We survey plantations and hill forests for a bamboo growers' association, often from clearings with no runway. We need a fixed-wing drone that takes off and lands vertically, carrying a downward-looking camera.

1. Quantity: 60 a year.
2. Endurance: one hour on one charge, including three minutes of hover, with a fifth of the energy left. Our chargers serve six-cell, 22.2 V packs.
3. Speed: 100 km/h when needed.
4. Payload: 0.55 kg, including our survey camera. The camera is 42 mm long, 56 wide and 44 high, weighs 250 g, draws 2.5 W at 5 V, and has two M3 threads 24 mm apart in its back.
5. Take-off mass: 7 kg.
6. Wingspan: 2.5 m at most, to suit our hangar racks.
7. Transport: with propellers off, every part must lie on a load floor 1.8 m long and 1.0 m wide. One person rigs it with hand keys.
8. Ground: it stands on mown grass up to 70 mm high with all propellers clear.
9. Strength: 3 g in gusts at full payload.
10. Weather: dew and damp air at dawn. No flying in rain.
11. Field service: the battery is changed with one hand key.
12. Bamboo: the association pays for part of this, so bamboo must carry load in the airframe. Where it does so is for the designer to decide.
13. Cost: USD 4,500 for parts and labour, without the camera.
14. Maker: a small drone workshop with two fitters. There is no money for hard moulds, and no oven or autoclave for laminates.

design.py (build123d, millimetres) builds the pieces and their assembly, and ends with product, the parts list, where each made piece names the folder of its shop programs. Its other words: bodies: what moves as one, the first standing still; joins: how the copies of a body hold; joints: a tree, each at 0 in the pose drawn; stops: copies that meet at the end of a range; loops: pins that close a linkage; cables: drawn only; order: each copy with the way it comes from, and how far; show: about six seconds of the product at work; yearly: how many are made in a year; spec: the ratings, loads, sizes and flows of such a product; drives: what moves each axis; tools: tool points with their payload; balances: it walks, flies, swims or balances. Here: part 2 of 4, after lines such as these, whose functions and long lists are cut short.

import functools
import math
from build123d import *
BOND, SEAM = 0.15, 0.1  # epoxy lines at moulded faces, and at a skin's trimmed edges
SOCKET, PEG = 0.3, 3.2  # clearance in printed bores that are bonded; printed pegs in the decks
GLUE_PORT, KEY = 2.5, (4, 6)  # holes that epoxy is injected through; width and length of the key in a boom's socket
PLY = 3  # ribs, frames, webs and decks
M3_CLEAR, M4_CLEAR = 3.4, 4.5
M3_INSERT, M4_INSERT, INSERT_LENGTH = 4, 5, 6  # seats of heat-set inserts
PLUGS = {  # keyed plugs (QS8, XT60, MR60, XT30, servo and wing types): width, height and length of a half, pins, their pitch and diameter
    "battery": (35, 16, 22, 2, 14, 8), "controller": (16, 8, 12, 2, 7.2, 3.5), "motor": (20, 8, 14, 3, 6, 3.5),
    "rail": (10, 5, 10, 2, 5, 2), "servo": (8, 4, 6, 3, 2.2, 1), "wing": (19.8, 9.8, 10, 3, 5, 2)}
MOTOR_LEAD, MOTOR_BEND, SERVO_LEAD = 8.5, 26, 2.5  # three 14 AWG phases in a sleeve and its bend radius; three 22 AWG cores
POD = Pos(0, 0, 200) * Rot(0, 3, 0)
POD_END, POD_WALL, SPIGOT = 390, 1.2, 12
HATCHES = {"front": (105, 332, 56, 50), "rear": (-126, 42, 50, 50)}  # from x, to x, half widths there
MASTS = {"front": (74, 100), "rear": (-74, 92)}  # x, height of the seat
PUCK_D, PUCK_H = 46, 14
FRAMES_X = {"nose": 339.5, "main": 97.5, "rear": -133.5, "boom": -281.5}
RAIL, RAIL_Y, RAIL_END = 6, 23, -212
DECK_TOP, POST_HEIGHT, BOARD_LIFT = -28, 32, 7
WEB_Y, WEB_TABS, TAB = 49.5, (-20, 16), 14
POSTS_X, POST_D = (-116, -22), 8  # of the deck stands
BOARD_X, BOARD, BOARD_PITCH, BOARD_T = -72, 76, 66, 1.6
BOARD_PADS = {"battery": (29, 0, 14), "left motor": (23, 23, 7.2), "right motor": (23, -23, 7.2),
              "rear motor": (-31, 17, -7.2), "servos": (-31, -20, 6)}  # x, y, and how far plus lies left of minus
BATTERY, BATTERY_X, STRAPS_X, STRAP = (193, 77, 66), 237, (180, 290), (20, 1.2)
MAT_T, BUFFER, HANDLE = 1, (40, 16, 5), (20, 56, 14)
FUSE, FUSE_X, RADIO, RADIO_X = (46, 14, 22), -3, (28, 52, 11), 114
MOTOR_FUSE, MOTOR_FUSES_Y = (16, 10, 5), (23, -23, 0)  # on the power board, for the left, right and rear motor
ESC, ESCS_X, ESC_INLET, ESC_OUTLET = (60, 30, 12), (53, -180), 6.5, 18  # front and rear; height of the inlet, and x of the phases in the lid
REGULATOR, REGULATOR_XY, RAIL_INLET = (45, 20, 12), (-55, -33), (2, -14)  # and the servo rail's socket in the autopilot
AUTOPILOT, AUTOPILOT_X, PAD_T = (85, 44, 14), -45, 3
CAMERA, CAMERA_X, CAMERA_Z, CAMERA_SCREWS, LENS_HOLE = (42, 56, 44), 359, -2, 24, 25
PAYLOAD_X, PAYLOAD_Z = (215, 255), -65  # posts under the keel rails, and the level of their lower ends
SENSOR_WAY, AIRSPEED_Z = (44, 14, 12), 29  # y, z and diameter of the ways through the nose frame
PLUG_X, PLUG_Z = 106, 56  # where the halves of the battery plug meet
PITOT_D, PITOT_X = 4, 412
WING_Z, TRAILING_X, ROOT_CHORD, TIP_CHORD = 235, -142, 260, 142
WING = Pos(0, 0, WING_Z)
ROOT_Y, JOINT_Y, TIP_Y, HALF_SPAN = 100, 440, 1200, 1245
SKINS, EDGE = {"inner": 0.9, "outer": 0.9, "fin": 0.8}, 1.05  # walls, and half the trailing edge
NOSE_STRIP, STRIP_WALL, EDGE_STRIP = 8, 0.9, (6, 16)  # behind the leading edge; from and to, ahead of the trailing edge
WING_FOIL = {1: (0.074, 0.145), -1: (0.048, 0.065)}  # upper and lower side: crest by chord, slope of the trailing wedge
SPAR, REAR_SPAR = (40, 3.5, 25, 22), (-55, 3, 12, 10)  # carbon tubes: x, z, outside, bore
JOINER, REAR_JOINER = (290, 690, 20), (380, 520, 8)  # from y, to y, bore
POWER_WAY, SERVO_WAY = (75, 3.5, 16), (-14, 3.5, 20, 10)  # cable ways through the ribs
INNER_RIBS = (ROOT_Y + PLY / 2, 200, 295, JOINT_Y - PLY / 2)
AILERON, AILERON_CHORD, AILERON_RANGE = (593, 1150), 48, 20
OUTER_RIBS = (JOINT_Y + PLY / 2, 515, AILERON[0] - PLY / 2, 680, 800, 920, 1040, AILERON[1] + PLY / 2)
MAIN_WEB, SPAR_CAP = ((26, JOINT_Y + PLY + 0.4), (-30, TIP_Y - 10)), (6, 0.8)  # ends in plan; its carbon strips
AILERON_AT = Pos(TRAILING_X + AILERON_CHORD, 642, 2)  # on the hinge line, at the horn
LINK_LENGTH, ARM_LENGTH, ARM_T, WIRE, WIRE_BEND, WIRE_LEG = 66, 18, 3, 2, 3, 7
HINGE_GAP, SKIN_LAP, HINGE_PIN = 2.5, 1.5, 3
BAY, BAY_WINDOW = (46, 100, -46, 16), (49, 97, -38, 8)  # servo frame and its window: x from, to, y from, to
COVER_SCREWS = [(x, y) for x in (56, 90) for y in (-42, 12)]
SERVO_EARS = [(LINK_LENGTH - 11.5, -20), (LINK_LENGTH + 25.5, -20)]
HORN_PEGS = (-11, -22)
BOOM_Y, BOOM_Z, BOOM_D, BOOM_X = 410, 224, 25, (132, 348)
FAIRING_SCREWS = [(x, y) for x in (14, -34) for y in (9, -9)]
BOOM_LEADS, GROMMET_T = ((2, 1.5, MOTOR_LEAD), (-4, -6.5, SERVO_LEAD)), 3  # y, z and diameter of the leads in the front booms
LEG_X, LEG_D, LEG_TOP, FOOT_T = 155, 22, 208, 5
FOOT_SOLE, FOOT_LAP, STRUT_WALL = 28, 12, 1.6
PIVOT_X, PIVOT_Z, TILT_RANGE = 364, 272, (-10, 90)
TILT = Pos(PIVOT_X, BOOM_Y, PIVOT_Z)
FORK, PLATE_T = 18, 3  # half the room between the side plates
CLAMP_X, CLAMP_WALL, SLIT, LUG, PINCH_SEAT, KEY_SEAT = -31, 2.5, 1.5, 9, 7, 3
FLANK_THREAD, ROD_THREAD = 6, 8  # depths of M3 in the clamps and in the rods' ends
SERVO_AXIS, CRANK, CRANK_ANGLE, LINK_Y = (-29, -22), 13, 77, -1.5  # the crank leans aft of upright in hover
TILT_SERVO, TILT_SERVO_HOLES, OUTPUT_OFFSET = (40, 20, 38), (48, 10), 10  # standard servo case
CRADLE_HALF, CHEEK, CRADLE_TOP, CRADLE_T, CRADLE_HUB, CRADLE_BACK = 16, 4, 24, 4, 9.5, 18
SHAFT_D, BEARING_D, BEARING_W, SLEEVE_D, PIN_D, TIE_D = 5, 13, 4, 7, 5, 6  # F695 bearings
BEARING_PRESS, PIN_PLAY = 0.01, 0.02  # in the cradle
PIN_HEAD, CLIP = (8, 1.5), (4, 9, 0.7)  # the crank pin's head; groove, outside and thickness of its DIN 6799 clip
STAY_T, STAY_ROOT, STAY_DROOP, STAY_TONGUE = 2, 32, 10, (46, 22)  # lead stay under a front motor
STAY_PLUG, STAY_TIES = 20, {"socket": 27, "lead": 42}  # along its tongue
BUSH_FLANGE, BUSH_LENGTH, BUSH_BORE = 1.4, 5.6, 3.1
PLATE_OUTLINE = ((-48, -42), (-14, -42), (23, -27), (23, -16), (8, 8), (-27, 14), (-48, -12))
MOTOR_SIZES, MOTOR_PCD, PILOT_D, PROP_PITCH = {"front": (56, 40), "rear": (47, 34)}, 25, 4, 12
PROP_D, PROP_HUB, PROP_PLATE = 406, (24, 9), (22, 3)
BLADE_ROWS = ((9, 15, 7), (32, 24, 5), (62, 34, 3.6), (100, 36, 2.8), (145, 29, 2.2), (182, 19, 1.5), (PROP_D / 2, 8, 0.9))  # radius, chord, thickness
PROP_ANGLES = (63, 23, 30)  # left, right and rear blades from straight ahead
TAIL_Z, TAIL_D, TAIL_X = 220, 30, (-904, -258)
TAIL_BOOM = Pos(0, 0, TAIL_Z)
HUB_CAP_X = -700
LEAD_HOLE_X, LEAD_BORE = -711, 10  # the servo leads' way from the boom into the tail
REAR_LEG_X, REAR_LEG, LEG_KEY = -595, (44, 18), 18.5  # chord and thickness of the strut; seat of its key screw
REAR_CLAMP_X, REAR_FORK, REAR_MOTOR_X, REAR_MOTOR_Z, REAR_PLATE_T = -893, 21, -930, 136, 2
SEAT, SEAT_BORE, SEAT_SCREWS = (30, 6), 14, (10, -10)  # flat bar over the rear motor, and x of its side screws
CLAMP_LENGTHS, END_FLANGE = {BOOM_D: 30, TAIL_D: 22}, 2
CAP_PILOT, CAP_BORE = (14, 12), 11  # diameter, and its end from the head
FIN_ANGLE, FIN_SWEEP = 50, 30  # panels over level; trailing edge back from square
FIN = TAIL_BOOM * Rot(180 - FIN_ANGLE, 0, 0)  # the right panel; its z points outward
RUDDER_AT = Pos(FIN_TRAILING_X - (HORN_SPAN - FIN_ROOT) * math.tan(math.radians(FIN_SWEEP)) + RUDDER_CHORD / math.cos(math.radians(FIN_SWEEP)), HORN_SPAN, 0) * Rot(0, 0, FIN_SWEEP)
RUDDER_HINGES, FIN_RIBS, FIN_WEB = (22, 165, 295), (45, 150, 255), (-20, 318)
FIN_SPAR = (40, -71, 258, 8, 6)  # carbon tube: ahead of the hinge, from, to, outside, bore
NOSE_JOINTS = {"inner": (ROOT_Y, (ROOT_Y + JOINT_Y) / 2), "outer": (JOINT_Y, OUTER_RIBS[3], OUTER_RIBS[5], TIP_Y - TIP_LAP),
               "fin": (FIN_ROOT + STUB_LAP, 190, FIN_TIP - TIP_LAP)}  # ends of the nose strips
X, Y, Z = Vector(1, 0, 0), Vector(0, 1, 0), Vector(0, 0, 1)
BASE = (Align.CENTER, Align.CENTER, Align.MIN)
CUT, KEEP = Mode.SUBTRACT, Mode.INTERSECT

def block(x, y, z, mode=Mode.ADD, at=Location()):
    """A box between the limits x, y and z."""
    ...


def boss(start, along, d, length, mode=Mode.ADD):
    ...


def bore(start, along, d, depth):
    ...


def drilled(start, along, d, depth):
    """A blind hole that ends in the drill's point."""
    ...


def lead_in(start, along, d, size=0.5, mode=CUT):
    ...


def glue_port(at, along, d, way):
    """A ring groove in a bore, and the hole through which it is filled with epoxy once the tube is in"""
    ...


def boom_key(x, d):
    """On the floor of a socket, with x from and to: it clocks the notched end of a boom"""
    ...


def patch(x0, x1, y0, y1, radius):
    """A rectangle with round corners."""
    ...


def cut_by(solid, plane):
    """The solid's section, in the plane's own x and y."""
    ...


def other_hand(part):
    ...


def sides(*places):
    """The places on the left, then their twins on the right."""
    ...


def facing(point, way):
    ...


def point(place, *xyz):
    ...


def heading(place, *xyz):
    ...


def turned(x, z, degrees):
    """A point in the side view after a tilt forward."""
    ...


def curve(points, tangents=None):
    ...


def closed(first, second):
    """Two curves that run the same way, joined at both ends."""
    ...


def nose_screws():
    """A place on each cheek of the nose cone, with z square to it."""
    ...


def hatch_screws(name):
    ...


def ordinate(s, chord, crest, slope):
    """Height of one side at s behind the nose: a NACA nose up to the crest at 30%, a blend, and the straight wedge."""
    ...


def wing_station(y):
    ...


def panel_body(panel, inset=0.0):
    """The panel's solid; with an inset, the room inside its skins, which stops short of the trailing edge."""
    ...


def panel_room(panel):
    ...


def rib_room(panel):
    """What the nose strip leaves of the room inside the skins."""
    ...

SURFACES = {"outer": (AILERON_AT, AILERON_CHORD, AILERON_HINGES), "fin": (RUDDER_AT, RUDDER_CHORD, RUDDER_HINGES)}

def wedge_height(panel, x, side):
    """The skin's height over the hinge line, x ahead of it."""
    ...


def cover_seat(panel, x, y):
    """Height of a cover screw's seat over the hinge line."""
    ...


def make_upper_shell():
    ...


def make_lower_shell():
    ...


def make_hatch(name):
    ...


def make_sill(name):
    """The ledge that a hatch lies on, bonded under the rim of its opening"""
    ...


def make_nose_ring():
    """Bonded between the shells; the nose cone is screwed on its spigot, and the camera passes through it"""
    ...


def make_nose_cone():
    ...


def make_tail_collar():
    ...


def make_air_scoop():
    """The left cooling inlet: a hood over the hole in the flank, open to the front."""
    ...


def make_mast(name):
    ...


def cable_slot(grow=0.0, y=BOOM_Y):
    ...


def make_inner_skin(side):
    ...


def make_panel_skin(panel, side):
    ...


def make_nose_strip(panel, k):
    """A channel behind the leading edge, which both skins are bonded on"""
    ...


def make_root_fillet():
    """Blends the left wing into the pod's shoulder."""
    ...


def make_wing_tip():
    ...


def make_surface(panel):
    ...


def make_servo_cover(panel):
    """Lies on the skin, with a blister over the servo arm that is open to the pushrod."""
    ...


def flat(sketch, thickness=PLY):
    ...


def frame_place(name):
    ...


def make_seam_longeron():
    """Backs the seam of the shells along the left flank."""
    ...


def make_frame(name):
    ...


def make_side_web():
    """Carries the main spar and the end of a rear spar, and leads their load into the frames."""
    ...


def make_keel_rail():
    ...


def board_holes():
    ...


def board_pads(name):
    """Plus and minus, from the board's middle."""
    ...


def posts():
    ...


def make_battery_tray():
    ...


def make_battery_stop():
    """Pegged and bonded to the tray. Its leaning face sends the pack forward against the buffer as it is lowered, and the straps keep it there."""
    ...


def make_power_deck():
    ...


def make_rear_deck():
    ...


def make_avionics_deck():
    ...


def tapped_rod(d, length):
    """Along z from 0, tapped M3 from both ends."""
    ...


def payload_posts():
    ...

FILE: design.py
def make_payload_post():
    """Bonded under a keel rail and in the lower shell; a load is screwed to its lower end."""
    return tapped_rod(POST_D, DECK_TOP - PLY - RAIL - PAYLOAD_Z)


def make_deck_stand():
    """Pegged and bonded to the power deck: it holds the inserts for one side of the power board and of the avionics deck."""
    seats = [(x, POST_HEIGHT) for x in POSTS_X] + [(BOARD_X + way * BOARD_PITCH / 2, BOARD_LIFT) for way in (1, -1)]
    with BuildPart() as stand:
        block(POSTS_X, (-POST_D / 2 + 0.5, POST_D / 2 - 0.5), (0, 2))
        for x, height in seats:
            boss((x, 0, 0), Z, POST_D, height)
            bore((x, 0, height), -Z, M3_INSERT, INSERT_LENGTH + 1)
        for x in POSTS_X:
            boss((x, 0, 0), -Z, PEG, PLY - 0.5)
    return stand.part


def make_boom_socket():
    """Bonded to the last frame; the tail boom's end is keyed and bonded in it. The origin lies on the boom's axis."""
    face, end = FRAMES_X["boom"] + PLY / 2, TAIL_X[1]
    to_pod = TAIL_BOOM.inverse() * POD
    with BuildPart() as socket:
        boss((face - 6, 0, 0), X, TAIL_D + 5, end - face + 8)
        boss(point(to_pod, face, 0, point(to_pod.inverse(), face, 0, 0).Z), heading(to_pod, 1, 0, 0), 50, 2.5)
        block((face - 20, face), (-40, 40), (-40, 50), CUT, to_pod)
        bore((end, 0, 0), -X, TAIL_D + SOCKET, 40)
        bore((end - 1, 0, 0), X, TAIL_D - 2.5, 10)
        lead_in((face - 1, 0, 0), X, TAIL_D + SOCKET, 2.5)
        glue_port(((face + end) / 2, 0, 0), X, TAIL_D + SOCKET, Z)
        boom_key((end - KEY[1], end + 1), TAIL_D)
    return socket.part


def make_power_board():
    with BuildPart() as board:
        with BuildSketch():
            RectangleRounded(BOARD, BOARD, 3)
            with GridLocations(BOARD_PITCH, BOARD_PITCH, 2, 2):
                Circle(1.6, mode=CUT)
        extrude(amount=BOARD_T)
    return board.part


# ---- Inside wing and tail

def main_web_x(y):
    (x0, y0), (x1, y1) = MAIN_WEB
    return x0 + (x1 - x0) * (y - y0) / (y1 - y0)


def round_holes(*holes):
    for x, z, d in holes:
        with Locations((x, z)):
            Circle(d / 2, mode=CUT)


def servo_way():
    x, z, width, height = SERVO_WAY
    return patch(x - width / 2, x + width / 2, z - height / 2, z + height / 2, 0.3)


def make_inner_rib():
    with BuildSketch() as rib:
        add(cut_by(panel_room("inner"), Plane.XZ.offset(-INNER_RIBS[1])))
        with Locations((TRAILING_X + ROOT_CHORD, 0)):
            Rectangle(2 * (NOSE_STRIP + SEAM), 60, mode=CUT)
        round_holes((*SPAR[:2], SPAR[2] + 0.2), (*REAR_SPAR[:2], REAR_SPAR[2] + 0.2), POWER_WAY, (12, 3.5, 18), (-37, 3, 13), (-72, 2.5, 8))
        add(servo_way(), mode=CUT)
    return flat(rib.sketch)


def make_outer_rib(k):
    y = OUTER_RIBS[k]
    web, hinge, nose = main_web_x(y), AILERON_AT.position.X, wing_station(y)[1]
    outline = cut_by(rib_room("outer"), Plane.XZ.offset(-y - PLY / 2 + 0.01))
    with BuildSketch() as rib:
        add(outline)
        if y < JOINER[1]:
            round_holes((*SPAR[:2], SPAR[3] + 0.1), (POWER_WAY[0] - 2, 3.5, min(16, (nose - POWER_WAY[0]) / 2.2)))
        if y < REAR_JOINER[1]:
            round_holes((*REAR_SPAR[:2], REAR_SPAR[3] + 0.1), (-37, 3, 13))
        if y < AILERON[0]:
            add(servo_way(), mode=CUT)
        else:
            with Locations(((web + hinge) / 2 + 4, 3)):
                SlotOverall(web - hinge - 30, round(0.045 * wing_station(y)[2]), mode=CUT)
        if AILERON[0] < y < AILERON[1]:
            with Locations((hinge + HINGE_GAP + PLY, 0)):
                Rectangle(80, 40, align=(Align.MAX, Align.CENTER), mode=CUT)
        if k:
            with Locations((web, 3)):
                Rectangle(PLY + 0.4, 30, align=(Align.CENTER, Align.MAX), mode=CUT)
            for side in (1, -1):  # the spar's caps run through
                level = side * (ordinate(nose - web, wing_station(y)[2], *WING_FOIL[side]) - SKINS["outer"] - BOND)
                with Locations((web, level)):
                    Rectangle(SPAR_CAP[0] + 0.6, 2 * SPAR_CAP[1] + 0.4, mode=CUT)
    return flat(rib.sketch)


def main_web_plane():
    (x0, y0), (x1, y1) = MAIN_WEB
    along = Vector(x1 - x0, y1 - y0, 0).normalized()
    return Plane((x0, y0, 0), along, along.cross(Z))


@functools.cache
def spar_outline():
    with BuildSketch() as outline:
        add(cut_by(panel_body("outer", SKINS["outer"] + BOND + 0.03), main_web_plane()))
        Rectangle(math.dist(*MAIN_WEB), 60, align=(Align.MIN, Align.CENTER), mode=KEEP)
    return outline.sketch


def make_main_web():
    """Keeps the caps of the outer panel's spar apart; it is halved into the ribs."""
    with BuildSketch() as web:
        add(spar_outline().moved(Pos(0, SPAR_CAP[1] + 0.05)))
        add(spar_outline().moved(Pos(0, -SPAR_CAP[1] - 0.05)), mode=KEEP)
        with Locations(*[((y - MAIN_WEB[0][1]) / main_web_plane().x_dir.Y, 3) for y in OUTER_RIBS[1:]]):
            Rectangle(PLY + 0.4, 30, align=(Align.CENTER, Align.MIN), mode=CUT)
    return flat(web.sketch)


def make_spar_cap(side):
    """A carbon strip between the web and a skin, unbroken from the joiner to the tip."""
    with BuildSketch() as cap:
        add(spar_outline())
        add(spar_outline().moved(Pos(0, -side * SPAR_CAP[1])), mode=CUT)
    return flat(cap.sketch, SPAR_CAP[0])


def make_hinge_web(panel):
    """Closes the panel ahead of its control surface, and takes the hinges."""
    first, last = [y - AILERON_AT.position.Y for y in AILERON] if panel == "outer" else FIN_WEB
    low, high = (wedge_height(panel, HINGE_GAP, side) - side * (SKINS[panel] + BOND) for side in (-1, 1))
    with BuildSketch() as web:
        Polygon((first, low), (last, low), (last, high), (first, high), align=None)
        round_holes(*[(y, 0, HINGE_PIN) for y in SURFACES[panel][2]])
    return flat(web.sketch)


def make_fin_rib(k):
    outline = cut_by(rib_room("fin").moved(RUDDER_AT.inverse()), Plane.XZ.offset(-FIN_RIBS[k] - PLY / 2))
    with BuildSketch() as rib:
        add(outline)
        with Locations((HINGE_GAP + PLY, 0)):
            Rectangle(200, 40, align=(Align.MIN, Align.CENTER), mode=KEEP)
        round_holes((FIN_SPAR[0], 0, FIN_SPAR[3] + 0.2), (22, 0, 5))
        with Locations((64, 0)):
            SlotOverall(26, 6, mode=CUT)
    return flat(rib.sketch)


def make_saddle():
    """Joins both spar tubes over a boom, and holds the inserts for its fairing."""
    with BuildSketch() as outline:
        add(cut_by(panel_room("inner"), Plane.XZ.offset(-BOOM_Y)))
        Rectangle(132, 60, mode=KEEP)
    side = Plane.XZ * outline.sketch
    with BuildPart() as saddle:
        extrude(side, 20, both=True)
        extrude(side.moved(Pos(0, 0, 2.5)), 17.5, both=True, mode=CUT)
        boss((SPAR[0], -20, SPAR[1]), Y, SPAR[2] + 3.4, 40)
        for x, y in FAIRING_SCREWS:
            boss((x, y, -9 if x > 0 else -6), Z, 8.5, 11 if x > 0 else 8)
            bore((x, y, -15), Z, M3_INSERT, 15.5)
            bore((x, y, 0), Z, M3_CLEAR, 5)
        for x, z, d in ((*SPAR[:2], SPAR[2] + 0.3), (*REAR_SPAR[:2], REAR_SPAR[2] + 0.3), (*SERVO_WAY[:2], 14), (8, 6, 14)):
            bore((x, -20, z), Y, d, 3)
            bore((x, 20, z), -Y, d, 3)
        bore((SPAR[0], -20, SPAR[1]), Y, SPAR[2] + 0.3, 40)
        bore((SPAR[0], 0, -20), Z, M4_CLEAR, 50)
        for y in (10, -10):
            glue_port((SPAR[0], y, SPAR[1]), Y, SPAR[2] + 0.3, Z)
        for x, z, d, _ in (SPAR, REAR_SPAR):
            for way in (Y, -Y):
                lead_in(Vector(x, 0, z) - way * 20, way, d + 0.3)
    return saddle.part


def make_servo_frame(panel):
    """Bonded between the skins: a floor for the servo, and four posts for the cover's screws."""
    x0, x1, y0, y1 = BAY_WINDOW
    with BuildPart() as frame:
        add(panel_room(panel).moved(SURFACES[panel][0].inverse()))
        extrude(patch(BAY[0] + 4.5, BAY[1] - 4.5, *BAY[2:], 3), 30, both=True, mode=KEEP)
        block((BAY[0], BAY[1]), (y0, y1), (-5, 30), CUT)
        block((x0 + 12, x1 - 12), BAY[2:], (-5, 30), CUT)
        block((x0 + 12, x1 - 12), (y0 + 8, y1 - 4), (-30, 0), CUT)
        for x, y in SERVO_EARS:
            block((x - 3, x + 3), (y - 4, y + 4), (-5, -1))
            bore((x, y, 0), -Z, 1.7, 30)
        for x, y in COVER_SCREWS:
            bore((x, y, -3), Z, 1.7, 30)
    return frame.part


def make_horn(panel):
    root, tail = HORN_PEGS[0] + 4, HORN_PEGS[1] - 4
    base = [(x, wedge_height(panel, x, 1) + 0.05) for x in (tail, root)]
    with BuildPart() as horn:
        with BuildSketch(Plane.XZ):
            Polygon(*base, *[(x, z + 1.5) for x, z in base[::-1]], align=None)
        extrude(amount=5, both=True)
        with BuildSketch(Plane.XZ):
            Polygon(*[(x, z + 1) for x, z in base], (2.6, ARM_LENGTH - 2.3), (-1.7, ARM_LENGTH + 3), align=None)
            with Locations((0, ARM_LENGTH)):
                Circle(3.5)
                Circle(WIRE / 2 + 0.1, mode=CUT)
        extrude(amount=ARM_T / 2, both=True)
        for x in HORN_PEGS:
            boss((x, 0, -1.5), Z, HINGE_PIN - SOCKET, wedge_height(panel, x, 1) + 2.2)
    return horn.part


def make_pushrod():
    """A wire with both ends bent square, along the pins' axis z."""
    top, tip = ARM_T / 2 + 0.1 + WIRE_BEND, ARM_T / 2 + 0.1 - WIRE_LEG
    with BuildPart() as rod:
        with BuildLine(Plane.XZ) as path:
            FilletPolyline((0, tip), (0, top), (LINK_LENGTH, top), (LINK_LENGTH, tip), radius=WIRE_BEND)
        with BuildSketch(Plane.XY.offset(tip)):
            Circle(WIRE / 2)
        sweep(path=path.line)
    return rod.part


# ---- Tilt units and the rear motor's mount

def stops():
    """The tie rods, which the cradle meets at the two ends of its travel."""
    reach = CRADLE_BACK + TIE_D / 2
    return [tuple(round(v, 2) for v in spot) for spot in (turned(-reach, 12, TILT_RANGE[0]), turned(reach, 17, TILT_RANGE[1]))]


def crank():
    return tuple(round(v, 2) for v in turned(0, CRANK, -CRANK_ANGLE))


def clamp_holes(d):
    """x and z of the plates' screws and of the pinch screws."""
    return [[(way * (CLAMP_LENGTHS[d] / 2 - 6), z) for way in (1, -1)] for z in (d / 2 + CLAMP_WALL - 4, -d / 2 - LUG / 2)]


def clamp_outline(d, half):
    top, bottom = d / 2 + CLAMP_WALL, -d / 2 - LUG
    return (half, top), (-half, top), (-half, 4), (-LUG, bottom), (LUG, bottom), (half, 4)


def make_clamp(d, half):
    """Slit clamp for the end of a boom of diameter d; the side plates are screwed to its flanks, and a screw keys it to the tube."""
    (flanks, pinches), length = clamp_holes(d), CLAMP_LENGTHS[d]
    with BuildPart() as clamp:
        with BuildSketch(Plane.YZ):
            Polygon(*clamp_outline(d, half), align=None)
            Circle(d / 2 + 0.025, mode=CUT)
        extrude(amount=length / 2, both=True)
        for way in (X, -X):
            lead_in(way * -length / 2, way, d + 0.05)
        block((-length, length), (-SLIT / 2, SLIT / 2), (-40, 0), CUT)
        bore((0, -d / 2 - KEY_SEAT, 0), -Y, 6, 10)
        bore((0, 0, 0), -Y, 3, half)
        for x, z in flanks:
            for way in (Y, -Y):
                bore(Vector(x, 0, z) - way * half, way, 3, FLANK_THREAD)
                drilled(Vector(x, 0, z) - way * half, way, 2.5, FLANK_THREAD + 1.5)
        for x, z in pinches:
            bore((x, -PINCH_SEAT, z), -Y, 6, 10)
            bore((x, -PINCH_SEAT, z), Y, M3_CLEAR, PINCH_SEAT)
            bore((x, 0, z), Y, 3, LUG)
            bore((x, LUG, z), Y, 6, 10)
    return clamp.part


def tilt_servo_holes():
    x, z = SERVO_AXIS
    return [(x + OUTPUT_OFFSET + a * TILT_SERVO_HOLES[0] / 2, z + b * TILT_SERVO_HOLES[1] / 2) for a in (1, -1) for b in (1, -1)]


def plate_screws():
    return [(CLAMP_X + x, BOOM_Z - PIVOT_Z + z) for x, z in clamp_holes(BOOM_D)[0]]


def make_tilt_plate():
    with BuildSketch() as plate:
        Polygon(*PLATE_OUTLINE, align=None)
        fillet(plate.vertices(), 5)
        with Locations((SERVO_AXIS[0] + OUTPUT_OFFSET, SERVO_AXIS[1])):
            RectangleRounded(TILT_SERVO[0] + 0.5, TILT_SERVO[1] + 0.5, 1, mode=CUT)
        round_holes((0, 0, SHAFT_D), (*crank(), PIN_HEAD[0] + 0.5), *[(*spot, M3_CLEAR) for spot in stops() + plate_screws()], *[(*spot, 3) for spot in tilt_servo_holes()])
    return flat(plate.sketch, PLATE_T)


def motor_screws():
    return [tuple(round(v, 2) for v in turned(0, MOTOR_PCD / 2, angle)) for angle in (45, 135, 225, 315)]


def cradle_outline():
    with BuildSketch() as outline:
        Polygon((CRADLE_BACK, CRADLE_TOP), (-CRADLE_BACK, CRADLE_TOP), (-CRADLE_BACK, -CRADLE_HUB), (5.7, -CRADLE_HUB), (CRADLE_BACK, 14), align=None)
        fillet(outline.vertices().group_by(Axis.Y)[0], CRADLE_HUB)
    return outline.sketch


def make_cradle():
    """Carries a front motor, and turns on the tilt shaft in two flanged bearings."""
    with BuildPart() as cradle:
        extrude(Plane.XZ * cradle_outline(), CRADLE_HALF, both=True)
        block((-30, 30), (CHEEK - CRADLE_HALF, CRADLE_HALF - CHEEK), (-20, CRADLE_TOP - CRADLE_T), CUT)
        for (x, z), d in (((0, 0), BEARING_D - BEARING_PRESS), (crank(), PIN_D)):
            bore((x, -CRADLE_HALF, z), Y, d, 2 * CRADLE_HALF)
            for way in (Y, -Y):
                lead_in(Vector(x, 0, z) - way * CRADLE_HALF, way, d, 0.3)
        for x, y in motor_screws():
            bore((x, y, CRADLE_TOP), -Z, M3_CLEAR, CRADLE_T)
        bore((0, 0, CRADLE_TOP), -Z, 10, CRADLE_T)
    return cradle.part


def stay_tongue():
    """Where a lead stay's tongue begins, on its underside, with x along it."""
    return Pos(STAY_ROOT, 0, -STAY_T) * Rot(0, STAY_DROOP, 0) * Pos(0, 0, STAY_T)


def stay_outline(bend):
    """In plan, with this length for the bend."""
    (length, width), start = STAY_TONGUE, STAY_ROOT + bend
    with BuildSketch() as outline:
        add(patch(-CRADLE_BACK, CRADLE_BACK, -CRADLE_HALF, CRADLE_HALF, 5))
        add(patch(0, start + length, -width / 2, width / 2, 2))
        with Locations(*[(start + x, way * width / 2) for x in STAY_TIES.values() for way in (1, -1)]):
            Rectangle(3.5, 2, mode=CUT)
        round_holes((0, 0, 10), *[(*spot, M3_CLEAR) for spot in motor_screws()])
    return outline.sketch


def make_lead_stay():
    """Lies under a front motor. The socket and its lead are tied to the tongue, which holds the loop 30 clear of the propeller."""
    with BuildPart() as tongue:
        extrude(stay_outline(0).moved(Pos(-STAY_ROOT, 0, 0)), STAY_T, dir=Z)
        split(bisect_by=Plane.YZ)
    with BuildPart() as stay:
        extrude(stay_outline(0), STAY_T, dir=Z)
        split(bisect_by=Plane.YZ.offset(STAY_ROOT), keep=Keep.BOTTOM)
        revolve(stay.faces().sort_by(Axis.X)[-1], Axis((STAY_ROOT, 0, -STAY_T), Y), STAY_DROOP)
        add(tongue.part.moved(stay_tongue()))
    return stay.part


def make_tilt_shaft():
    return tapped_rod(SHAFT_D - 0.02, 2 * (FORK + PLATE_T) - 0.4)


def make_tie_rod():
    return tapped_rod(TIE_D, 2 * FORK)


def ring(outside, inside, length):
    with BuildPart() as piece:
        Cylinder(outside / 2, length, align=BASE)
        bore((0, 0, 0), Z, inside, length)
    return piece.part


def make_bearing_sleeve():
    """Lies between the inner rings of a cradle's bearings."""
    return ring(SLEEVE_D, SHAFT_D + 0.1, 2 * (CRADLE_HALF + 1 - BEARING_W))


def make_link_bush():
    """The servo arm's pin: a rod end turns on it."""
    with BuildPart() as bush:
        Cylinder(SLEEVE_D / 2, BUSH_FLANGE, align=BASE)
        Cylinder(PIN_D / 2, BUSH_LENGTH, align=BASE)
        bore((0, 0, 0), Z, BUSH_BORE, BUSH_LENGTH)
    return bush.part


def make_rear_plate():
    """One of two that hang the rear motor's seat from its clamp; the origin lies on the motor's axis."""
    x, z = REAR_CLAMP_X - REAR_MOTOR_X, TAIL_Z - REAR_MOTOR_Z
    front = x + CLAMP_LENGTHS[TAIL_D] / 2
    screws = [(x + a, z - b) for a, b in clamp_holes(TAIL_D)[0]] + [(a, SEAT[1] / 2) for a in SEAT_SCREWS]
    with BuildSketch() as plate:
        Polygon((-21, -3), (21, -3), (21, 14), (front, z - 22), (front, z - 8), (10, z - 8), (-21, 22), align=None)
        fillet(plate.vertices(), 4)
        round_holes(*[(*spot, M3_CLEAR) for spot in screws], (2, 25, 26), (20, 53, 24))
    return flat(plate.sketch, REAR_PLATE_T)


def make_motor_seat():
    width, height = SEAT
    with BuildPart() as seat:
        Box(width, 2 * REAR_FORK, height, align=BASE)
        bore((0, 0, 0), Z, SEAT_BORE, height)
        for x, y in motor_screws():
            bore((x, y, 0), Z, M3_CLEAR, height)
        for x in SEAT_SCREWS:
            for way in (Y, -Y):
                bore(Vector(x, 0, height / 2) - way * REAR_FORK, way, 3, FLANK_THREAD)
                drilled(Vector(x, 0, height / 2) - way * REAR_FORK, way, 2.5, FLANK_THREAD + 1.5)
    return seat.part


def make_prop_plate():
    d, thickness = PROP_PLATE
    with BuildPart() as plate:
        Cylinder(d / 2, thickness, align=BASE)
        for x, size in ((0, PILOT_D + 0.2), (PROP_PITCH / 2, M3_CLEAR), (-PROP_PITCH / 2, M3_CLEAR)):
            bore((x, 0, 0), Z, size, thickness)
    return plate.part


def make_grommet():
    """Closes a front boom and grips the leads; they are laid in through its slits, so their plugs needn't pass."""
    with BuildSketch() as disc:
        Circle((BOOM_D - 2) / 2 + 0.25)
        round_holes(*BOOM_LEADS)
        for y, z, _ in BOOM_LEADS:
            with Locations((y, z)):
                Rectangle(BOOM_D, 0.4, math.degrees(math.atan2(z, y)), align=(Align.MIN, Align.CENTER), mode=CUT)
    with BuildPart() as grommet:
        extrude(disc.sketch, GROMMET_T / 2, both=True)
    return grommet.part


def make_battery_mat():
    """Keeps the strapped battery from sliding."""
    with BuildPart() as mat:
        extrude(patch(8 - BATTERY[0] / 2, BATTERY[0] / 2 - 8, 4 - BATTERY[1] / 2, BATTERY[1] / 2 - 4, 5), MAT_T, dir=Z)
    return mat.part


def make_battery_buffer():
    """On the nose frame, squeezed a little by the pack."""
    width, height, thickness = BUFFER
    with BuildPart() as buffer:
        extrude(patch(-width / 2, width / 2, -height / 2, height / 2, 3), thickness, dir=Z)
    return buffer.part


def make_foam_pad():
    with BuildPart() as pad:
        extrude(patch(-AUTOPILOT[0] / 2, AUTOPILOT[0] / 2, -AUTOPILOT[1] / 2, AUTOPILOT[1] / 2, 3), PAD_T, dir=Z)
    return pad.part


# ---- Bought parts

def make_tube(outside, inside, start, end, holes=(), notch=None):
    """Roll-wrapped carbon tube along z, cut, chamfered and drilled; holes are (z, way, diameter, through both walls), notch is the z of a keyed end."""
    with BuildPart() as tube:
        boss((0, 0, start), Z, outside, end - start)
        chamfer(tube.edges().filter_by(GeomType.CIRCLE), 0.3)
        bore((0, 0, start), Z, inside, end - start)
        for z, way, d, through in holes:
            bore(Vector(0, 0, z) - way * outside * through, way, d, 2 * outside)
        if notch:
            block((-KEY[0] / 2 - SEAM, KEY[0] / 2 + SEAM), (0, outside), (notch - KEY[1] - 0.5, notch + KEY[1] + 0.5), CUT)
    return tube.part


def plug_outline(kind, walls=0.0):
    """Keyed by two chamfered corners; walls are taken off all round."""
    width, height = (size - walls * PLUGS[kind][1] / 5 for size in PLUGS[kind][:2])
    with BuildSketch() as outline:
        Rectangle(width, height)
        chamfer(outline.vertices().group_by(Axis.X)[-1], height / 4)
    return outline.sketch


def contacts(kind, at, z, length, mode):
    *_, pins, pitch, d = PLUGS[kind]
    for k in range(pins):
        boss(point(at, (k - (pins - 1) / 2) * pitch, 0, z), heading(at, 0, 0, 1), d, length, mode)


def inlet(kind, at=Location()):
    """A shroud with its pins, sunk along z of this place."""
    depth = PLUGS[kind][2] / 2
    extrude(at * plug_outline(kind, 1), depth, dir=heading(at, 0, 0, 1), mode=CUT)
    contacts(kind, at, 0.5, depth, Mode.ADD)


def make_connector(kind, male):
    """Half of a keyed plug pair; the halves meet at z = 0. The male one, above, shrouds its pins; the female one is the live side."""
    length = PLUGS[kind][2]
    with BuildPart() as half:
        extrude(plug_outline(kind), length, dir=Z if male else -Z)
        if male:
            inlet(kind)
        else:
            extrude(plug_outline(kind, 1.2), length / 2 - 0.2, dir=Z)
            contacts(kind, Location(), 0, length / 2, CUT)
    return half.part


def make_motor_stator(name):
    """Base with four M3 on a 25 circle, bearing tube, and twelve wound teeth."""
    d, height = MOTOR_SIZES[name]
    with BuildPart() as stator:
        Cylinder(d / 2 - 3.5, 5, align=BASE)
        Cylinder(8, height - 7.2, align=BASE)
        with BuildSketch(Plane.XY.offset(9)):
            Circle(d / 2 - 3)
            with PolarLocations(d / 2 - 6.5, 12):
                Rectangle(8, 1.6, mode=CUT)
        extrude(amount=height - 20)
        block((16, d / 2 + 3), (-6, 6), (0, 6.5))
        bore((0, 0, 0), Z, PILOT_D + 0.05, height)
        bore((0, 0, 0), Z, 9, 2.5)
        for x, y in motor_screws():
            bore((x, y, 0), Z, 3, 5)
    return stator.part


def make_motor_rotor(name):
    """Vented magnet bell on its shaft, with the circlip; the propeller seat has a 4 pilot and two M3 at 12."""
    d, height = MOTOR_SIZES[name]
    rim, roof, tip = d / 2, height - 7, height + PROP_HUB[1] + PROP_PLATE[1]
    with BuildPart() as rotor:
        with BuildSketch(Plane.XZ):
            Polygon((0, 0.5), (3.5, 0.5), (3.5, 2.4), (PILOT_D / 2, 2.4), (PILOT_D / 2, roof), (rim - 2.5, roof), (rim - 2.5, 7), (rim, 7), (rim, roof + 0.5),
                    (rim - 3.5, roof + 3), (11, roof + 4), (10, height), (PILOT_D / 2, height), (PILOT_D / 2, tip), (0, tip), align=None)
        revolve(axis=Axis.Z)
        for angle in range(30, 390, 60):
            bore((*turned(0, d / 3, angle), roof - 1), Z, d / 6, 8)
        for x in (PROP_PITCH / 2, -PROP_PITCH / 2):
            bore((x, 0, roof), Z, 3, 8)
    return rotor.part


def make_propeller(pitch):
    """Two carbon blades; a negative pitch turns clockwise."""
    d, height = PROP_HUB
    twist = lambda r: math.degrees(math.atan(pitch / (2 * math.pi * r))) * min(1, (r - BLADE_ROWS[0][0]) / 50)
    face = lambda r, chord, thick, side: curve([point(Pos(r, 0, height / 2) * Rot(twist(r), 0, 0), 0, chord / 2 * math.cos(t), side * thick / 2 * math.sin(t)) for t in (math.pi * i / 6 for i in range(7))])
    blade = Solid.make_loft([closed(face(*row, 1), face(*row, -1)) for row in BLADE_ROWS])
    with BuildPart() as propeller:
        Cylinder(d / 2, height, align=BASE)
        add([blade, blade.rotate(Axis.Z, 180)])
        for x, size in ((0, PILOT_D + 0.05), (PROP_PITCH / 2, 3.2), (-PROP_PITCH / 2, 3.2)):
            bore((x, 0, 0), Z, size, height)
    return propeller.part


def tilt_servo_inlet():
    return Plane((TILT_SERVO[0] - OUTPUT_OFFSET, 0, 14 - TILT_SERVO[2]), Y, -X).location


def make_tilt_servo():
    """Standard 40 x 20 case with holes at 48 x 10; the origin lies on the output axis, in the face of the flange."""
    length, width, height = TILT_SERVO
    with BuildPart() as servo:
        extrude(Pos(0, 0, 9) * patch(-OUTPUT_OFFSET, length - OUTPUT_OFFSET, -width / 2, width / 2, 1.5), height, dir=-Z)
        extrude(patch(-OUTPUT_OFFSET - 7.5, length - OUTPUT_OFFSET + 7.5, -width / 2 + 0.5, width / 2 - 0.5, 2), 2.5, dir=-Z)
        boss((0, 0, 9), Z, 13, 1.5)
        bore((0, 0, 4), Z, 6.05, 10)
        for x, z in tilt_servo_holes():
            bore((x - SERVO_AXIS[0], z - SERVO_AXIS[1], 0), -Z, M3_CLEAR, 3)
        inlet("servo", tilt_servo_inlet())
    return servo.part


def make_tilt_output():
    """The servo's 25-tooth spline, tapped M3."""
    with BuildPart() as spline:
        boss((0, 0, 4), Z, 6, 10.5)
        bore((0, 0, 7), Z, 3, 8)
    return spline.part


def arm_outline(hub, length, eye):
    with BuildSketch() as outline:
        Circle(hub / 2)
        with Locations((length / 2, 0)):
            SlotCenterToCenter(length, eye + 4)
        round_holes((length, 0, eye))
    return outline.sketch


def make_tilt_arm():
    with BuildPart() as arm:
        extrude(Pos(0, 0, 13) * arm_outline(11, CRANK, 3), ARM_T, dir=Z)
        boss((0, 0, 11), Z, 9, 2)
        bore((0, 0, 11), Z, 6, 3.5)
        bore((0, 0, 11), Z, 3.2, 5)
    return arm.part


def make_surface_arm():
    """A wing servo's output with its arm, which points along x."""
    with BuildPart() as arm:
        extrude(arm_outline(8, ARM_LENGTH, WIRE + 0.05), ARM_T / 2, both=True)
        boss((0, 0, -9), Z, 5, 8)
    return arm.part


def surface_servo_inlet():
    return Pos(7, 0, -36)


def make_surface_servo():
    """Thin wing servo, 30 x 10, with two flat ears; the origin lies on the output axis, in the middle of the arm."""
    with BuildPart() as servo:
        extrude(Pos(0, 0, -4) * patch(-8, 22, -5, 5, 1), 32, dir=-Z)
        for x, z in SERVO_EARS:
            block((x - LINK_LENGTH - 3.5, x - LINK_LENGTH + 3.5), (-1, 1), (z - 4, z + 4))
            bore((x - LINK_LENGTH, -1, z), Y, 2.4, 2)
        bore((0, 0, -9), Z, 5.05, 6)
        inlet("servo", surface_servo_inlet())
    return servo.part


def make_hinge_fork():
    """Fixed half of a pin hinge, its axis along y."""
    with BuildPart() as fork:
        boss((0, -2.5, 0), Y, 4.2, 5)
        block((0, HINGE_GAP), (-2.5, 2.5), (-1.2, 1.2))
        block((-3, 2.2), (-1, 1), (-3, 3), CUT)
        boss((0, -2.5, 0), Y, 1.5, 5)
        boss((HINGE_GAP, 0, 0), X, HINGE_PIN - 0.1, 8)
    return fork.part


def make_hinge_eye():
    with BuildPart() as eye:
        boss((0, -0.9, 0), Y, 4, 1.8)
        block((-HINGE_GAP, 0), (-0.9, 0.9), (-1.1, 1.1))
        boss((-HINGE_GAP, 0, 0), -X, HINGE_PIN - 0.1, 12)
        bore((0, -1, 0), Y, 1.6, 2)
    return eye.part


def make_rod_end():
    """The eye's axis is y; the M3 shank points along z."""
    with BuildPart() as end:
        boss((0, -2, 0), Y, 9.5, 4)
        block((-2, 2), (-2, 2), (0, 6.5))
        boss((0, 0, 6.5), Z, 5.5, 8)
        bore((0, -3, 0), Y, PIN_D + 0.05, 6)
        bore((0, 0, 7), Z, 3, 8)
    return end.part


def make_bearing_outer():
    with BuildPart() as outer:
        boss((0, 0, 0), Z, BEARING_D + 2, 1)
        boss((0, 0, 1), -Z, BEARING_D, BEARING_W)
        bore((0, 0, 1), -Z, 7.7, BEARING_W)
    return outer.part


def make_case(length, width, height, radius=3, sockets=(), fins=0, inlets=()):
    """A boxed unit standing on z = 0; sockets are (x, y, length, width) in its lid, inlets are (kind of plug, place)."""
    with BuildPart() as case:
        extrude(patch(-length / 2, length / 2, -width / 2, width / 2, radius), height, dir=Z)
        for x, y, long, wide in sockets:
            block((x - long / 2, x + long / 2), (y - wide / 2, y + wide / 2), (height - 3, height), CUT)
        for k in range(fins):
            y = (k - (fins - 1) / 2) * 4
            block((10 - length / 2, length / 2 - 18), (y - 1, y + 1), (height - 3, height), CUT)
        for kind, place in inlets:
            inlet(kind, place)
    return case.part


def make_battery():
    """With its webbing handle."""
    (length, width, height), (band, span, rise) = BATTERY, HANDLE
    with BuildPart() as pack:
        Box(length, width, height, align=BASE)
        fillet(pack.edges(), 4)
        for wall, mode in ((0, Mode.ADD), (1.5, CUT)):
            with BuildSketch(Plane.YZ.offset(-band / 2)):
                with Locations((0, height)):
                    Trapezoid(span - 3 * wall, rise - wall, 55, align=(Align.CENTER, Align.MIN))
            extrude(amount=band, mode=mode)
    return pack.part


def make_strap():
    """Hook-and-loop strap round battery, tray and rails."""
    half, top, under = BATTERY[1] / 2, MAT_T + BATTERY[2], -PLY - RAIL
    with BuildSketch() as inside:
        Polygon((half, top), (-half, top), (-half, -PLY), (-RAIL_Y - RAIL / 2, under), (RAIL_Y + RAIL / 2, under), (half, -PLY), align=None)
        fillet(inside.vertices().group_by(Axis.Y)[-1], 4)
    with BuildSketch() as band:
        offset(inside.sketch, STRAP[1])
        add(inside.sketch, mode=CUT)
    with BuildPart() as strap:
        extrude(Plane.YZ * band.sketch, STRAP[0] / 2, both=True)
    return strap.part


def make_cable_tie(name):
    """Round a lead stay's tongue, in its notches, and the socket or the lead on it."""
    half = STAY_TONGUE[1] / 2 - 1
    side = [(half, 0), (half, STAY_T + PLUGS["motor"][1])] if name == "socket" else [(half, 0), (half, STAY_T + 1), (MOTOR_LEAD / 3, STAY_T + MOTOR_LEAD)]
    with BuildSketch() as inside:
        Polygon(*side, *[(-y, z) for y, z in side[::-1]], align=None)
    with BuildSketch() as band:
        offset(inside.sketch, 0.9)
        add(inside.sketch, mode=CUT)
    with BuildPart() as tie:
        extrude(Plane.YZ * band.sketch, 1.25, both=True)
    return tie.part

def make_edge_grommet():
    """U-strip round the cable slot of a wing's lower skin."""
    to_slot = Pos(0, -BOOM_Y, 0)
    with BuildPart() as strip:
        add(panel_body("inner").moved(to_slot * Pos(0, 0, -1)))
        add(panel_body("inner").moved(to_slot * Pos(0, 0, SKINS["inner"] + 1.2)), mode=CUT)
        extrude(cable_slot(1.5, 0), 20, dir=-Z, mode=KEEP)
        extrude(cable_slot(-1, 0), 20, dir=-Z, mode=CUT)
        add(make_inner_skin(-1).moved(to_slot), mode=CUT)
    return strip.part


def make_puck():
    with BuildPart() as puck:
        Cylinder(PUCK_D / 2, PUCK_H, align=BASE)
        fillet(puck.edges().group_by(Axis.Z)[-1], 6)
    return puck.part


def make_camera():
    """Looks down; two M3 in its back."""
    (length, width, height), back = CAMERA, FRAMES_X["nose"] + PLY / 2 - CAMERA_X
    with BuildPart() as camera:
        block((back, back + length), (-width / 2, width / 2), (-height / 2, height / 2))
        fillet(camera.edges().filter_by(Axis.X), 7)
        boss((0, 0, -height / 2), -Z, LENS_HOLE - 4, 4)
        bore((0, 0, -height / 2 - 4), Z, LENS_HOLE - 9, 1)
        for y in (CAMERA_SCREWS / 2, -CAMERA_SCREWS / 2):
            bore((back, y, 0), X, 3, 6)
    return camera.part


def make_leg_foot():
    with BuildPart() as foot:
        Cone(FOOT_SOLE / 2, LEG_D / 2 + 1.5, FOOT_T + FOOT_LAP, align=BASE)
        fillet(foot.edges().group_by(Axis.Z)[0], 1)
        bore((0, 0, FOOT_T), Z, LEG_D, FOOT_LAP)
    return foot.part


def make_screw(d, length, head, height, key, dome=0.0):
    with BuildPart() as screw:
        Cylinder(head / 2, height, align=BASE)
        if dome:
            fillet(screw.edges().group_by(Axis.Z)[-1], dome)
        boss((0, 0, 0), -Z, d, length)
        with BuildSketch(Plane.XY.offset(height)):
            RegularPolygon(key / 2, 6, major_radius=False)
        extrude(amount=-0.55 * height, mode=CUT)
    return screw.part


def cap_screw(d, length):
    """ISO 4762"""
    return make_screw(d, length, {3: 5.5, 4: 7}[d], d, {3: 2.5, 4: 3}[d], 0.3)


def button_screw(length):
    """ISO 7380, M3"""
    return make_screw(3, length, 5.7, 1.65, 2, 1.4)


def tapping_screw(length):
    """Pan head, 2.2"""
    return make_screw(2.2, length, 4.2, 1.8, 1.5, 0.8)


def make_nut():
    """M3."""
    with BuildPart() as nut:
        with BuildSketch():
            RegularPolygon(2.75, 6, major_radius=False)
        extrude(amount=2.4)
        bore((0, 0, 0), Z, 3, 2.4)
    return nut.part


def make_insert(d):
    with BuildPart() as insert:
        boss((0, 0, 0), -Z, d + 1, INSERT_LENGTH)
        bore((0, 0, 0), -Z, d, INSERT_LENGTH)
    return insert.part


def make_link_rod():
    with BuildPart() as rod:
        boss((0, 0, 0), -Z, 3, 20)
    return rod.part


def make_crank_pin():
    """Headed, with a groove for its clip; the origin lies under the head."""
    groove, _, thickness = CLIP
    grip = 2 * CRADLE_HALF + 0.1
    with BuildPart() as pin:
        boss((0, 0, 0), Z, PIN_D - PIN_PLAY, grip + thickness + 0.9)
        chamfer(pin.edges().sort_by(Axis.Z)[-1], 0.3)
        bore((0, 0, grip), Z, PIN_D, thickness + 0.05)
        boss((0, 0, grip), Z, groove, thickness + 0.05)
        boss((0, 0, 0), -Z, *PIN_HEAD)
    return pin.part


def make_clip():
    """DIN 6799"""
    groove, outside, thickness = CLIP
    with BuildPart() as clip:
        add(ring(outside, groove, thickness))
        block((0, outside), (-0.42 * groove, 0.42 * groove), (0, thickness), CUT)
    return clip.part


# ---- Where things stand. Copies run left, right, rear; surfaces run left aileron, right aileron, right and left ruddervator.

def on_deck(x, y, lift=0.0):
    return POD * Pos(x, y, DECK_TOP + lift)


def in_tilt(*places):
    """Places given in the left tilt unit, and their twins in the right one."""
    return sides(*[TILT * place for place in places])


def across(x, y, z, way=1):
    """A place in a tilt unit, with z along the span."""
    return Plane((x, y, z), X, Y * way).location


def on_surfaces(*places, panels=("outer", "fin")):
    """Places given from the hinge line, on every control surface of those panels."""
    return [spot for panel in panels for spot in sides(*[PANEL_FRAMES[panel] * SURFACES[panel][0] * place for place in places])]


PANEL_FRAMES = {"outer": WING, "fin": FIN}
ALONG_X, ALONG_Y = Plane.YZ.location, Plane((0, 0, 0), X, Y).location  # for tubes, whose own axis is z
UPPER_DECK = POST_HEIGHT + PLY
REAR_CLAMP = TAIL_BOOM * Pos(REAR_CLAMP_X, 0, 0) * Rot(180, 0, 0)
CLAMPS = [*[unit * Pos(CLAMP_X, 0, BOOM_Z - PIVOT_Z) for unit in sides(TILT)], REAR_CLAMP]
REAR_SEAT = Pos(REAR_MOTOR_X, 0, REAR_MOTOR_Z)
STAY = Pos(0, 0, CRADLE_TOP)
MOTORS = [*in_tilt(STAY * Pos(0, 0, STAY_T)), REAR_SEAT * Rot(0, 180, 0)]
ROTORS = [motor * Rot(0, 0, angle) for motor, angle in zip(MOTORS, (PROP_ANGLES[0], PROP_ANGLES[1], -PROP_ANGLES[2]))]
MOTOR_KINDS, BOOM_SIZES = ("front", "front", "rear"), (BOOM_D, BOOM_D, TAIL_D)
PROPS = [rotor * Pos(0, 0, MOTOR_SIZES[kind][1]) for rotor, kind in zip(ROTORS, MOTOR_KINDS)]
OUTSIDE = FORK + PLATE_T
TILT_SERVO_AT = across(SERVO_AXIS[0], -OUTSIDE, SERVO_AXIS[1])
CRANK_PIN = Vector(crank()[0], LINK_Y, crank()[1])
ARM_PIN = CRANK_PIN + Vector(SERVO_AXIS[0], 0, SERVO_AXIS[1])
ARM_FACE = 16 - OUTSIDE
TILT_ARM_AT = Plane(TILT_SERVO_AT.position, (CRANK_PIN.X, 0, CRANK_PIN.Z), Y).location
LINK_WAY, LINK_SPAN = (CRANK_PIN - ARM_PIN).normalized(), (CRANK_PIN - ARM_PIN).length
LINK = Plane(ARM_PIN, Y.cross(LINK_WAY), LINK_WAY).location
WING_PLUGS = sides(WING * Plane((SERVO_WAY[0], JOINT_Y, SERVO_WAY[1]), X, Y).location)
BATTERY_PLUG = POD * Plane((PLUG_X, 0, PLUG_Z), Y, -X).location
MOTOR_PLUGS = [*in_tilt(STAY * stay_tongue() * Plane((STAY_PLUG, 0, STAY_T + PLUGS["motor"][1] / 2), Y, -X).location),
               TAIL_BOOM * Plane((TAIL_X[0] - END_FLANGE, 0, 0), Y, -X).location]
SURFACE_SERVOS = on_surfaces(Pos(LINK_LENGTH, 0, 0) * ALONG_Y)
SERVO_PLUGS = [servo * surface_servo_inlet() for servo in SURFACE_SERVOS] + [servo * tilt_servo_inlet() for servo in in_tilt(TILT_SERVO_AT)]
CONTROLLERS = [*sides(on_deck(ESCS_X[0], BOARD_PADS["left motor"][1])), on_deck(ESCS_X[1], BOARD_PADS["rear motor"][1]) * Rot(0, 0, 180)]
ESC_SOCKET, REGULATOR_SOCKET = Plane((-ESC[0] / 2, 0, ESC_INLET), Y, X).location, Plane((-REGULATOR[0] / 2, 0, REGULATOR[2] / 2), Y, X).location
RAIL_SOCKET = Plane((*RAIL_INLET, AUTOPILOT[2]), X, -Z).location
FIN_PLACES = [FIN, TAIL_BOOM * Rot(FIN_ANGLE, 0, 0)]  # for pieces that fit both tail panels
REGULATOR_AT, RECEIVER_AT, AUTOPILOT_AT = on_deck(*REGULATOR_XY, UPPER_DECK), on_deck(-55, 32, UPPER_DECK), on_deck(AUTOPILOT_X, 0, UPPER_DECK + PAD_T)
AIRSPEED_AT = POD * Plane((FRAMES_X["nose"] + PLY / 2, 0, AIRSPEED_Z), Y, X).location
HATCH_SCREWS = [POD * place for name in HATCHES for place in hatch_screws(name)]

if __name__ == "__main__":
    def copies(piece, places):
        return [place * piece for place in places]

    inner_top, inner_bottom = make_inner_skin(1), make_inner_skin(-1)
    outer_top, outer_bottom = make_panel_skin("outer", 1), make_panel_skin("outer", -1)
    fin_outer, fin_inner = make_panel_skin("fin", 1), make_panel_skin("fin", -1)
    scoop, longeron, root_fillet, tip = make_air_scoop(), make_seam_longeron(), make_root_fillet(), make_wing_tip()
    aileron, ruddervator = make_surface("outer"), make_surface("fin")
    wing_frame, fin_frame = make_servo_frame("outer"), make_servo_frame("fin")
    wing_cover, fin_cover = make_servo_cover("outer"), make_servo_cover("fin")
    left_hinge, right_hinge, right_fin_hinge, left_fin_hinge = on_surfaces(Location())
    hinges = [spot for panel in SURFACES for spot in on_surfaces(*[Pos(0, y, 0) for y in SURFACES[panel][2]], panels=[panel])]
    cover_screws = [spot for panel in SURFACES for spot in on_surfaces(*[Pos(x, y, cover_seat(panel, x, y)) for x, y in COVER_SCREWS], panels=[panel])]
    web_place = Pos(HINGE_GAP + PLY / 2, 0, 0) * Rot(0, 0, 90)
    plane = main_web_plane()
    main_web_place = WING * Plane(plane.origin, plane.x_dir, Z).location
    tail_holes = [(LEAD_HOLE_X, Vector(side * math.cos(math.radians(FIN_ANGLE)), math.sin(math.radians(FIN_ANGLE)), 0), LEAD_BORE + 2, False) for side in (1, -1)]
    tail_holes += [(HUB_CAP_X, -Y, CAP_PILOT[0] + 0.1, False), (REAR_LEG_X, Y, 2.3, False), (REAR_CLAMP_X, X, 3.1, False)]  # the last three are keyed
    nose_strips = [make_nose_strip("outer", k) for k in range(3)]
    inner_joint = NOSE_JOINTS["inner"][1]
    lock_holes = [(y, Y, M4_CLEAR, True) for y in (BOOM_Y, -BOOM_Y)]
    boom_end = Pos(BOOM_X[1] - GROMMET_T / 2, 0, 0) * ALONG_X
    rear_screws = [(REAR_CLAMP_X + x, TAIL_Z - z) for x, z in clamp_holes(TAIL_D)[0]] + [(REAR_MOTOR_X + x, REAR_MOTOR_Z + SEAT[1] / 2) for x in SEAT_SCREWS]

    assembly = Compound(children=[
        POD * make_lower_shell(),  # Lower shell-1
        POD * make_upper_shell(),  # Upper shell-1
        POD * make_hatch("front"),  # Front hatch-1
        POD * make_hatch("rear"),  # Rear hatch-1
        POD * make_sill("front"),  # Front sill-1
        POD * make_sill("rear"),  # Rear sill-1
        *copies(make_insert(3), [place * Pos(0, 0, -POD_WALL - 2 * BOND) for place in HATCH_SCREWS]),  # Hatch insert
        *copies(button_screw(8), HATCH_SCREWS),  # Hatch screw
        POD * make_nose_ring(),  # Nose ring-1
        POD * make_nose_cone(),  # Nose cone-1
        *copies(tapping_screw(9.5), [POD * place for place in nose_screws()]),  # Nose screw
        POD * ALONG_X * make_tube(PITOT_D, 2, PITOT_X, PITOT_X + 95),  # Pitot-1
        POD * make_tail_collar(),  # Tail collar-1
        POD * scoop,  # Left air scoop-1
        POD * other_hand(scoop),  # Right air scoop-1
        POD * Pos(MASTS["front"][0], 0, MASTS["front"][1]) * make_mast("front"),  # Front mast-1
        POD * Pos(MASTS["rear"][0], 0, MASTS["rear"][1]) * make_mast("rear"),  # Rear mast-1
        POD * Pos(MASTS["rear"][0], 0, MASTS["rear"][1]) * make_puck(),  # Satellite receiver-1
        POD * Pos(MASTS["front"][0], 0, MASTS["front"][1]) * make_puck(),  # Telemetry antenna-1
        frame_place("nose") * make_frame("nose"),  # Nose frame-1
        frame_place("main") * make_frame("main"),  # Main frame-1
        frame_place("rear") * make_frame("rear"),  # Rear frame-1
        frame_place("boom") * make_frame("boom"),  # Boom frame-1
        *copies(longeron, [POD, POD * Rot(180, 0, 0)]),  # Seam longeron
        *copies(make_keel_rail(), sides(on_deck(0, RAIL_Y, -PLY - RAIL / 2))),  # Keel rail
        *copies(make_side_web(), sides(POD * Pos(0, WEB_Y, 0))),  # Side web
        on_deck(0, 0) * make_battery_tray(),  # Battery tray-1
        on_deck(0, 0) * make_power_deck(),  # Power deck-1
        on_deck(0, 0) * make_rear_deck(),  # Rear deck-1
        on_deck(0, 0, UPPER_DECK) * make_avionics_deck(),  # Avionics deck-1
        *copies(make_deck_stand(), sides(on_deck(0, BOARD_PITCH / 2))),  # Deck stand
        *copies(make_insert(3), [on_deck(x, y, POST_HEIGHT) for x, y in posts()] + [on_deck(x, y, BOARD_LIFT) for x, y in board_holes()]),  # Stand insert
        *copies(button_screw(8), [on_deck(x, y, UPPER_DECK) for x, y in posts()]),  # Deck screw
        on_deck(BOARD_X, 0, BOARD_LIFT) * make_power_board(),  # Power board-1
        *copies(button_screw(8), [on_deck(x, y, BOARD_LIFT + BOARD_T) for x, y in board_holes()]),  # Board screw
        *copies(make_case(*ESC, sockets=[(ESC_OUTLET, 0, 10, 14)], fins=6, inlets=[("controller", ESC_SOCKET)]), CONTROLLERS),  # Motor controller
        *copies(make_connector("controller", False), [place * ESC_SOCKET for place in CONTROLLERS]),  # Controller plug
        on_deck(AUTOPILOT_X, 0, UPPER_DECK) * make_foam_pad(),  # Damping pad-1
        AUTOPILOT_AT * make_case(*AUTOPILOT, sockets=[(-33, 0, 8, 36), *[(x, y, 5, 11) for x in (14, 24, 34) for y in (-14, 0, 14)]], inlets=[("rail", RAIL_SOCKET)]),  # Autopilot-1
        REGULATOR_AT * make_case(*REGULATOR, fins=3, inlets=[("rail", REGULATOR_SOCKET)]),  # Servo regulator-1
        *copies(make_connector("rail", False), [REGULATOR_AT * REGULATOR_SOCKET, AUTOPILOT_AT * RAIL_SOCKET]),  # Rail plug
        RECEIVER_AT * make_case(35, 18, 8),  # Control receiver-1
        on_deck(RADIO_X, 0) * make_case(*RADIO),  # Telemetry radio-1
        AIRSPEED_AT * make_case(24, 16, 12, 2),  # Airspeed sensor-1
        POD * Pos(CAMERA_X, 0, CAMERA_Z) * make_camera(),  # Camera-1
        *copies(button_screw(8), [POD * facing((FRAMES_X["nose"] - PLY / 2, y * CAMERA_SCREWS / 2, CAMERA_Z), -X) for y in (1, -1)]),  # Camera screw
        *copies(make_payload_post(), [POD * Pos(x, y, PAYLOAD_Z) for x, y in payload_posts()]),  # Payload post
        on_deck(BATTERY_X, 0) * make_battery_mat(),  # Battery mat-1
        on_deck(0, 0) * make_battery_stop(),  # Battery stop-1
        on_deck(FRAMES_X["nose"] - PLY / 2, 0, 14) * Plane((0, 0, 0), Y, -X).location * make_battery_buffer(),  # Battery buffer-1
        on_deck(BATTERY_X, 0, MAT_T) * make_battery(),  # Battery-1
        on_deck(FUSE_X, board_pads("battery")[0][1]) * make_case(*FUSE, 2),  # Main fuse-1
        *copies(make_case(*MOTOR_FUSE, 1), [on_deck(BOARD_X, y, BOARD_LIFT + BOARD_T) for y in MOTOR_FUSES_Y]),  # Motor fuse
        *copies(make_strap(), [on_deck(x, 0) for x in STRAPS_X]),  # Battery strap
        BATTERY_PLUG * make_connector("battery", True),  # Battery socket-1
        BATTERY_PLUG * make_connector("battery", False),  # Battery plug-1

        WING * root_fillet,  # Left root fillet-1
        WING * other_hand(root_fillet),  # Right root fillet-1
        WING * Pos(SPAR[0], 0, SPAR[1]) * ALONG_Y * make_tube(*SPAR[2:], -JOINT_Y, JOINT_Y, lock_holes),  # Main spar-1
        *copies(make_tube(*REAR_SPAR[2:], WEB_Y - 2.5, JOINT_Y), sides(WING * Pos(REAR_SPAR[0], 0, REAR_SPAR[1]) * ALONG_Y)),  # Rear spar
        WING * inner_top,  # Left inner top skin-1
        WING * other_hand(inner_top),  # Right inner top skin-1
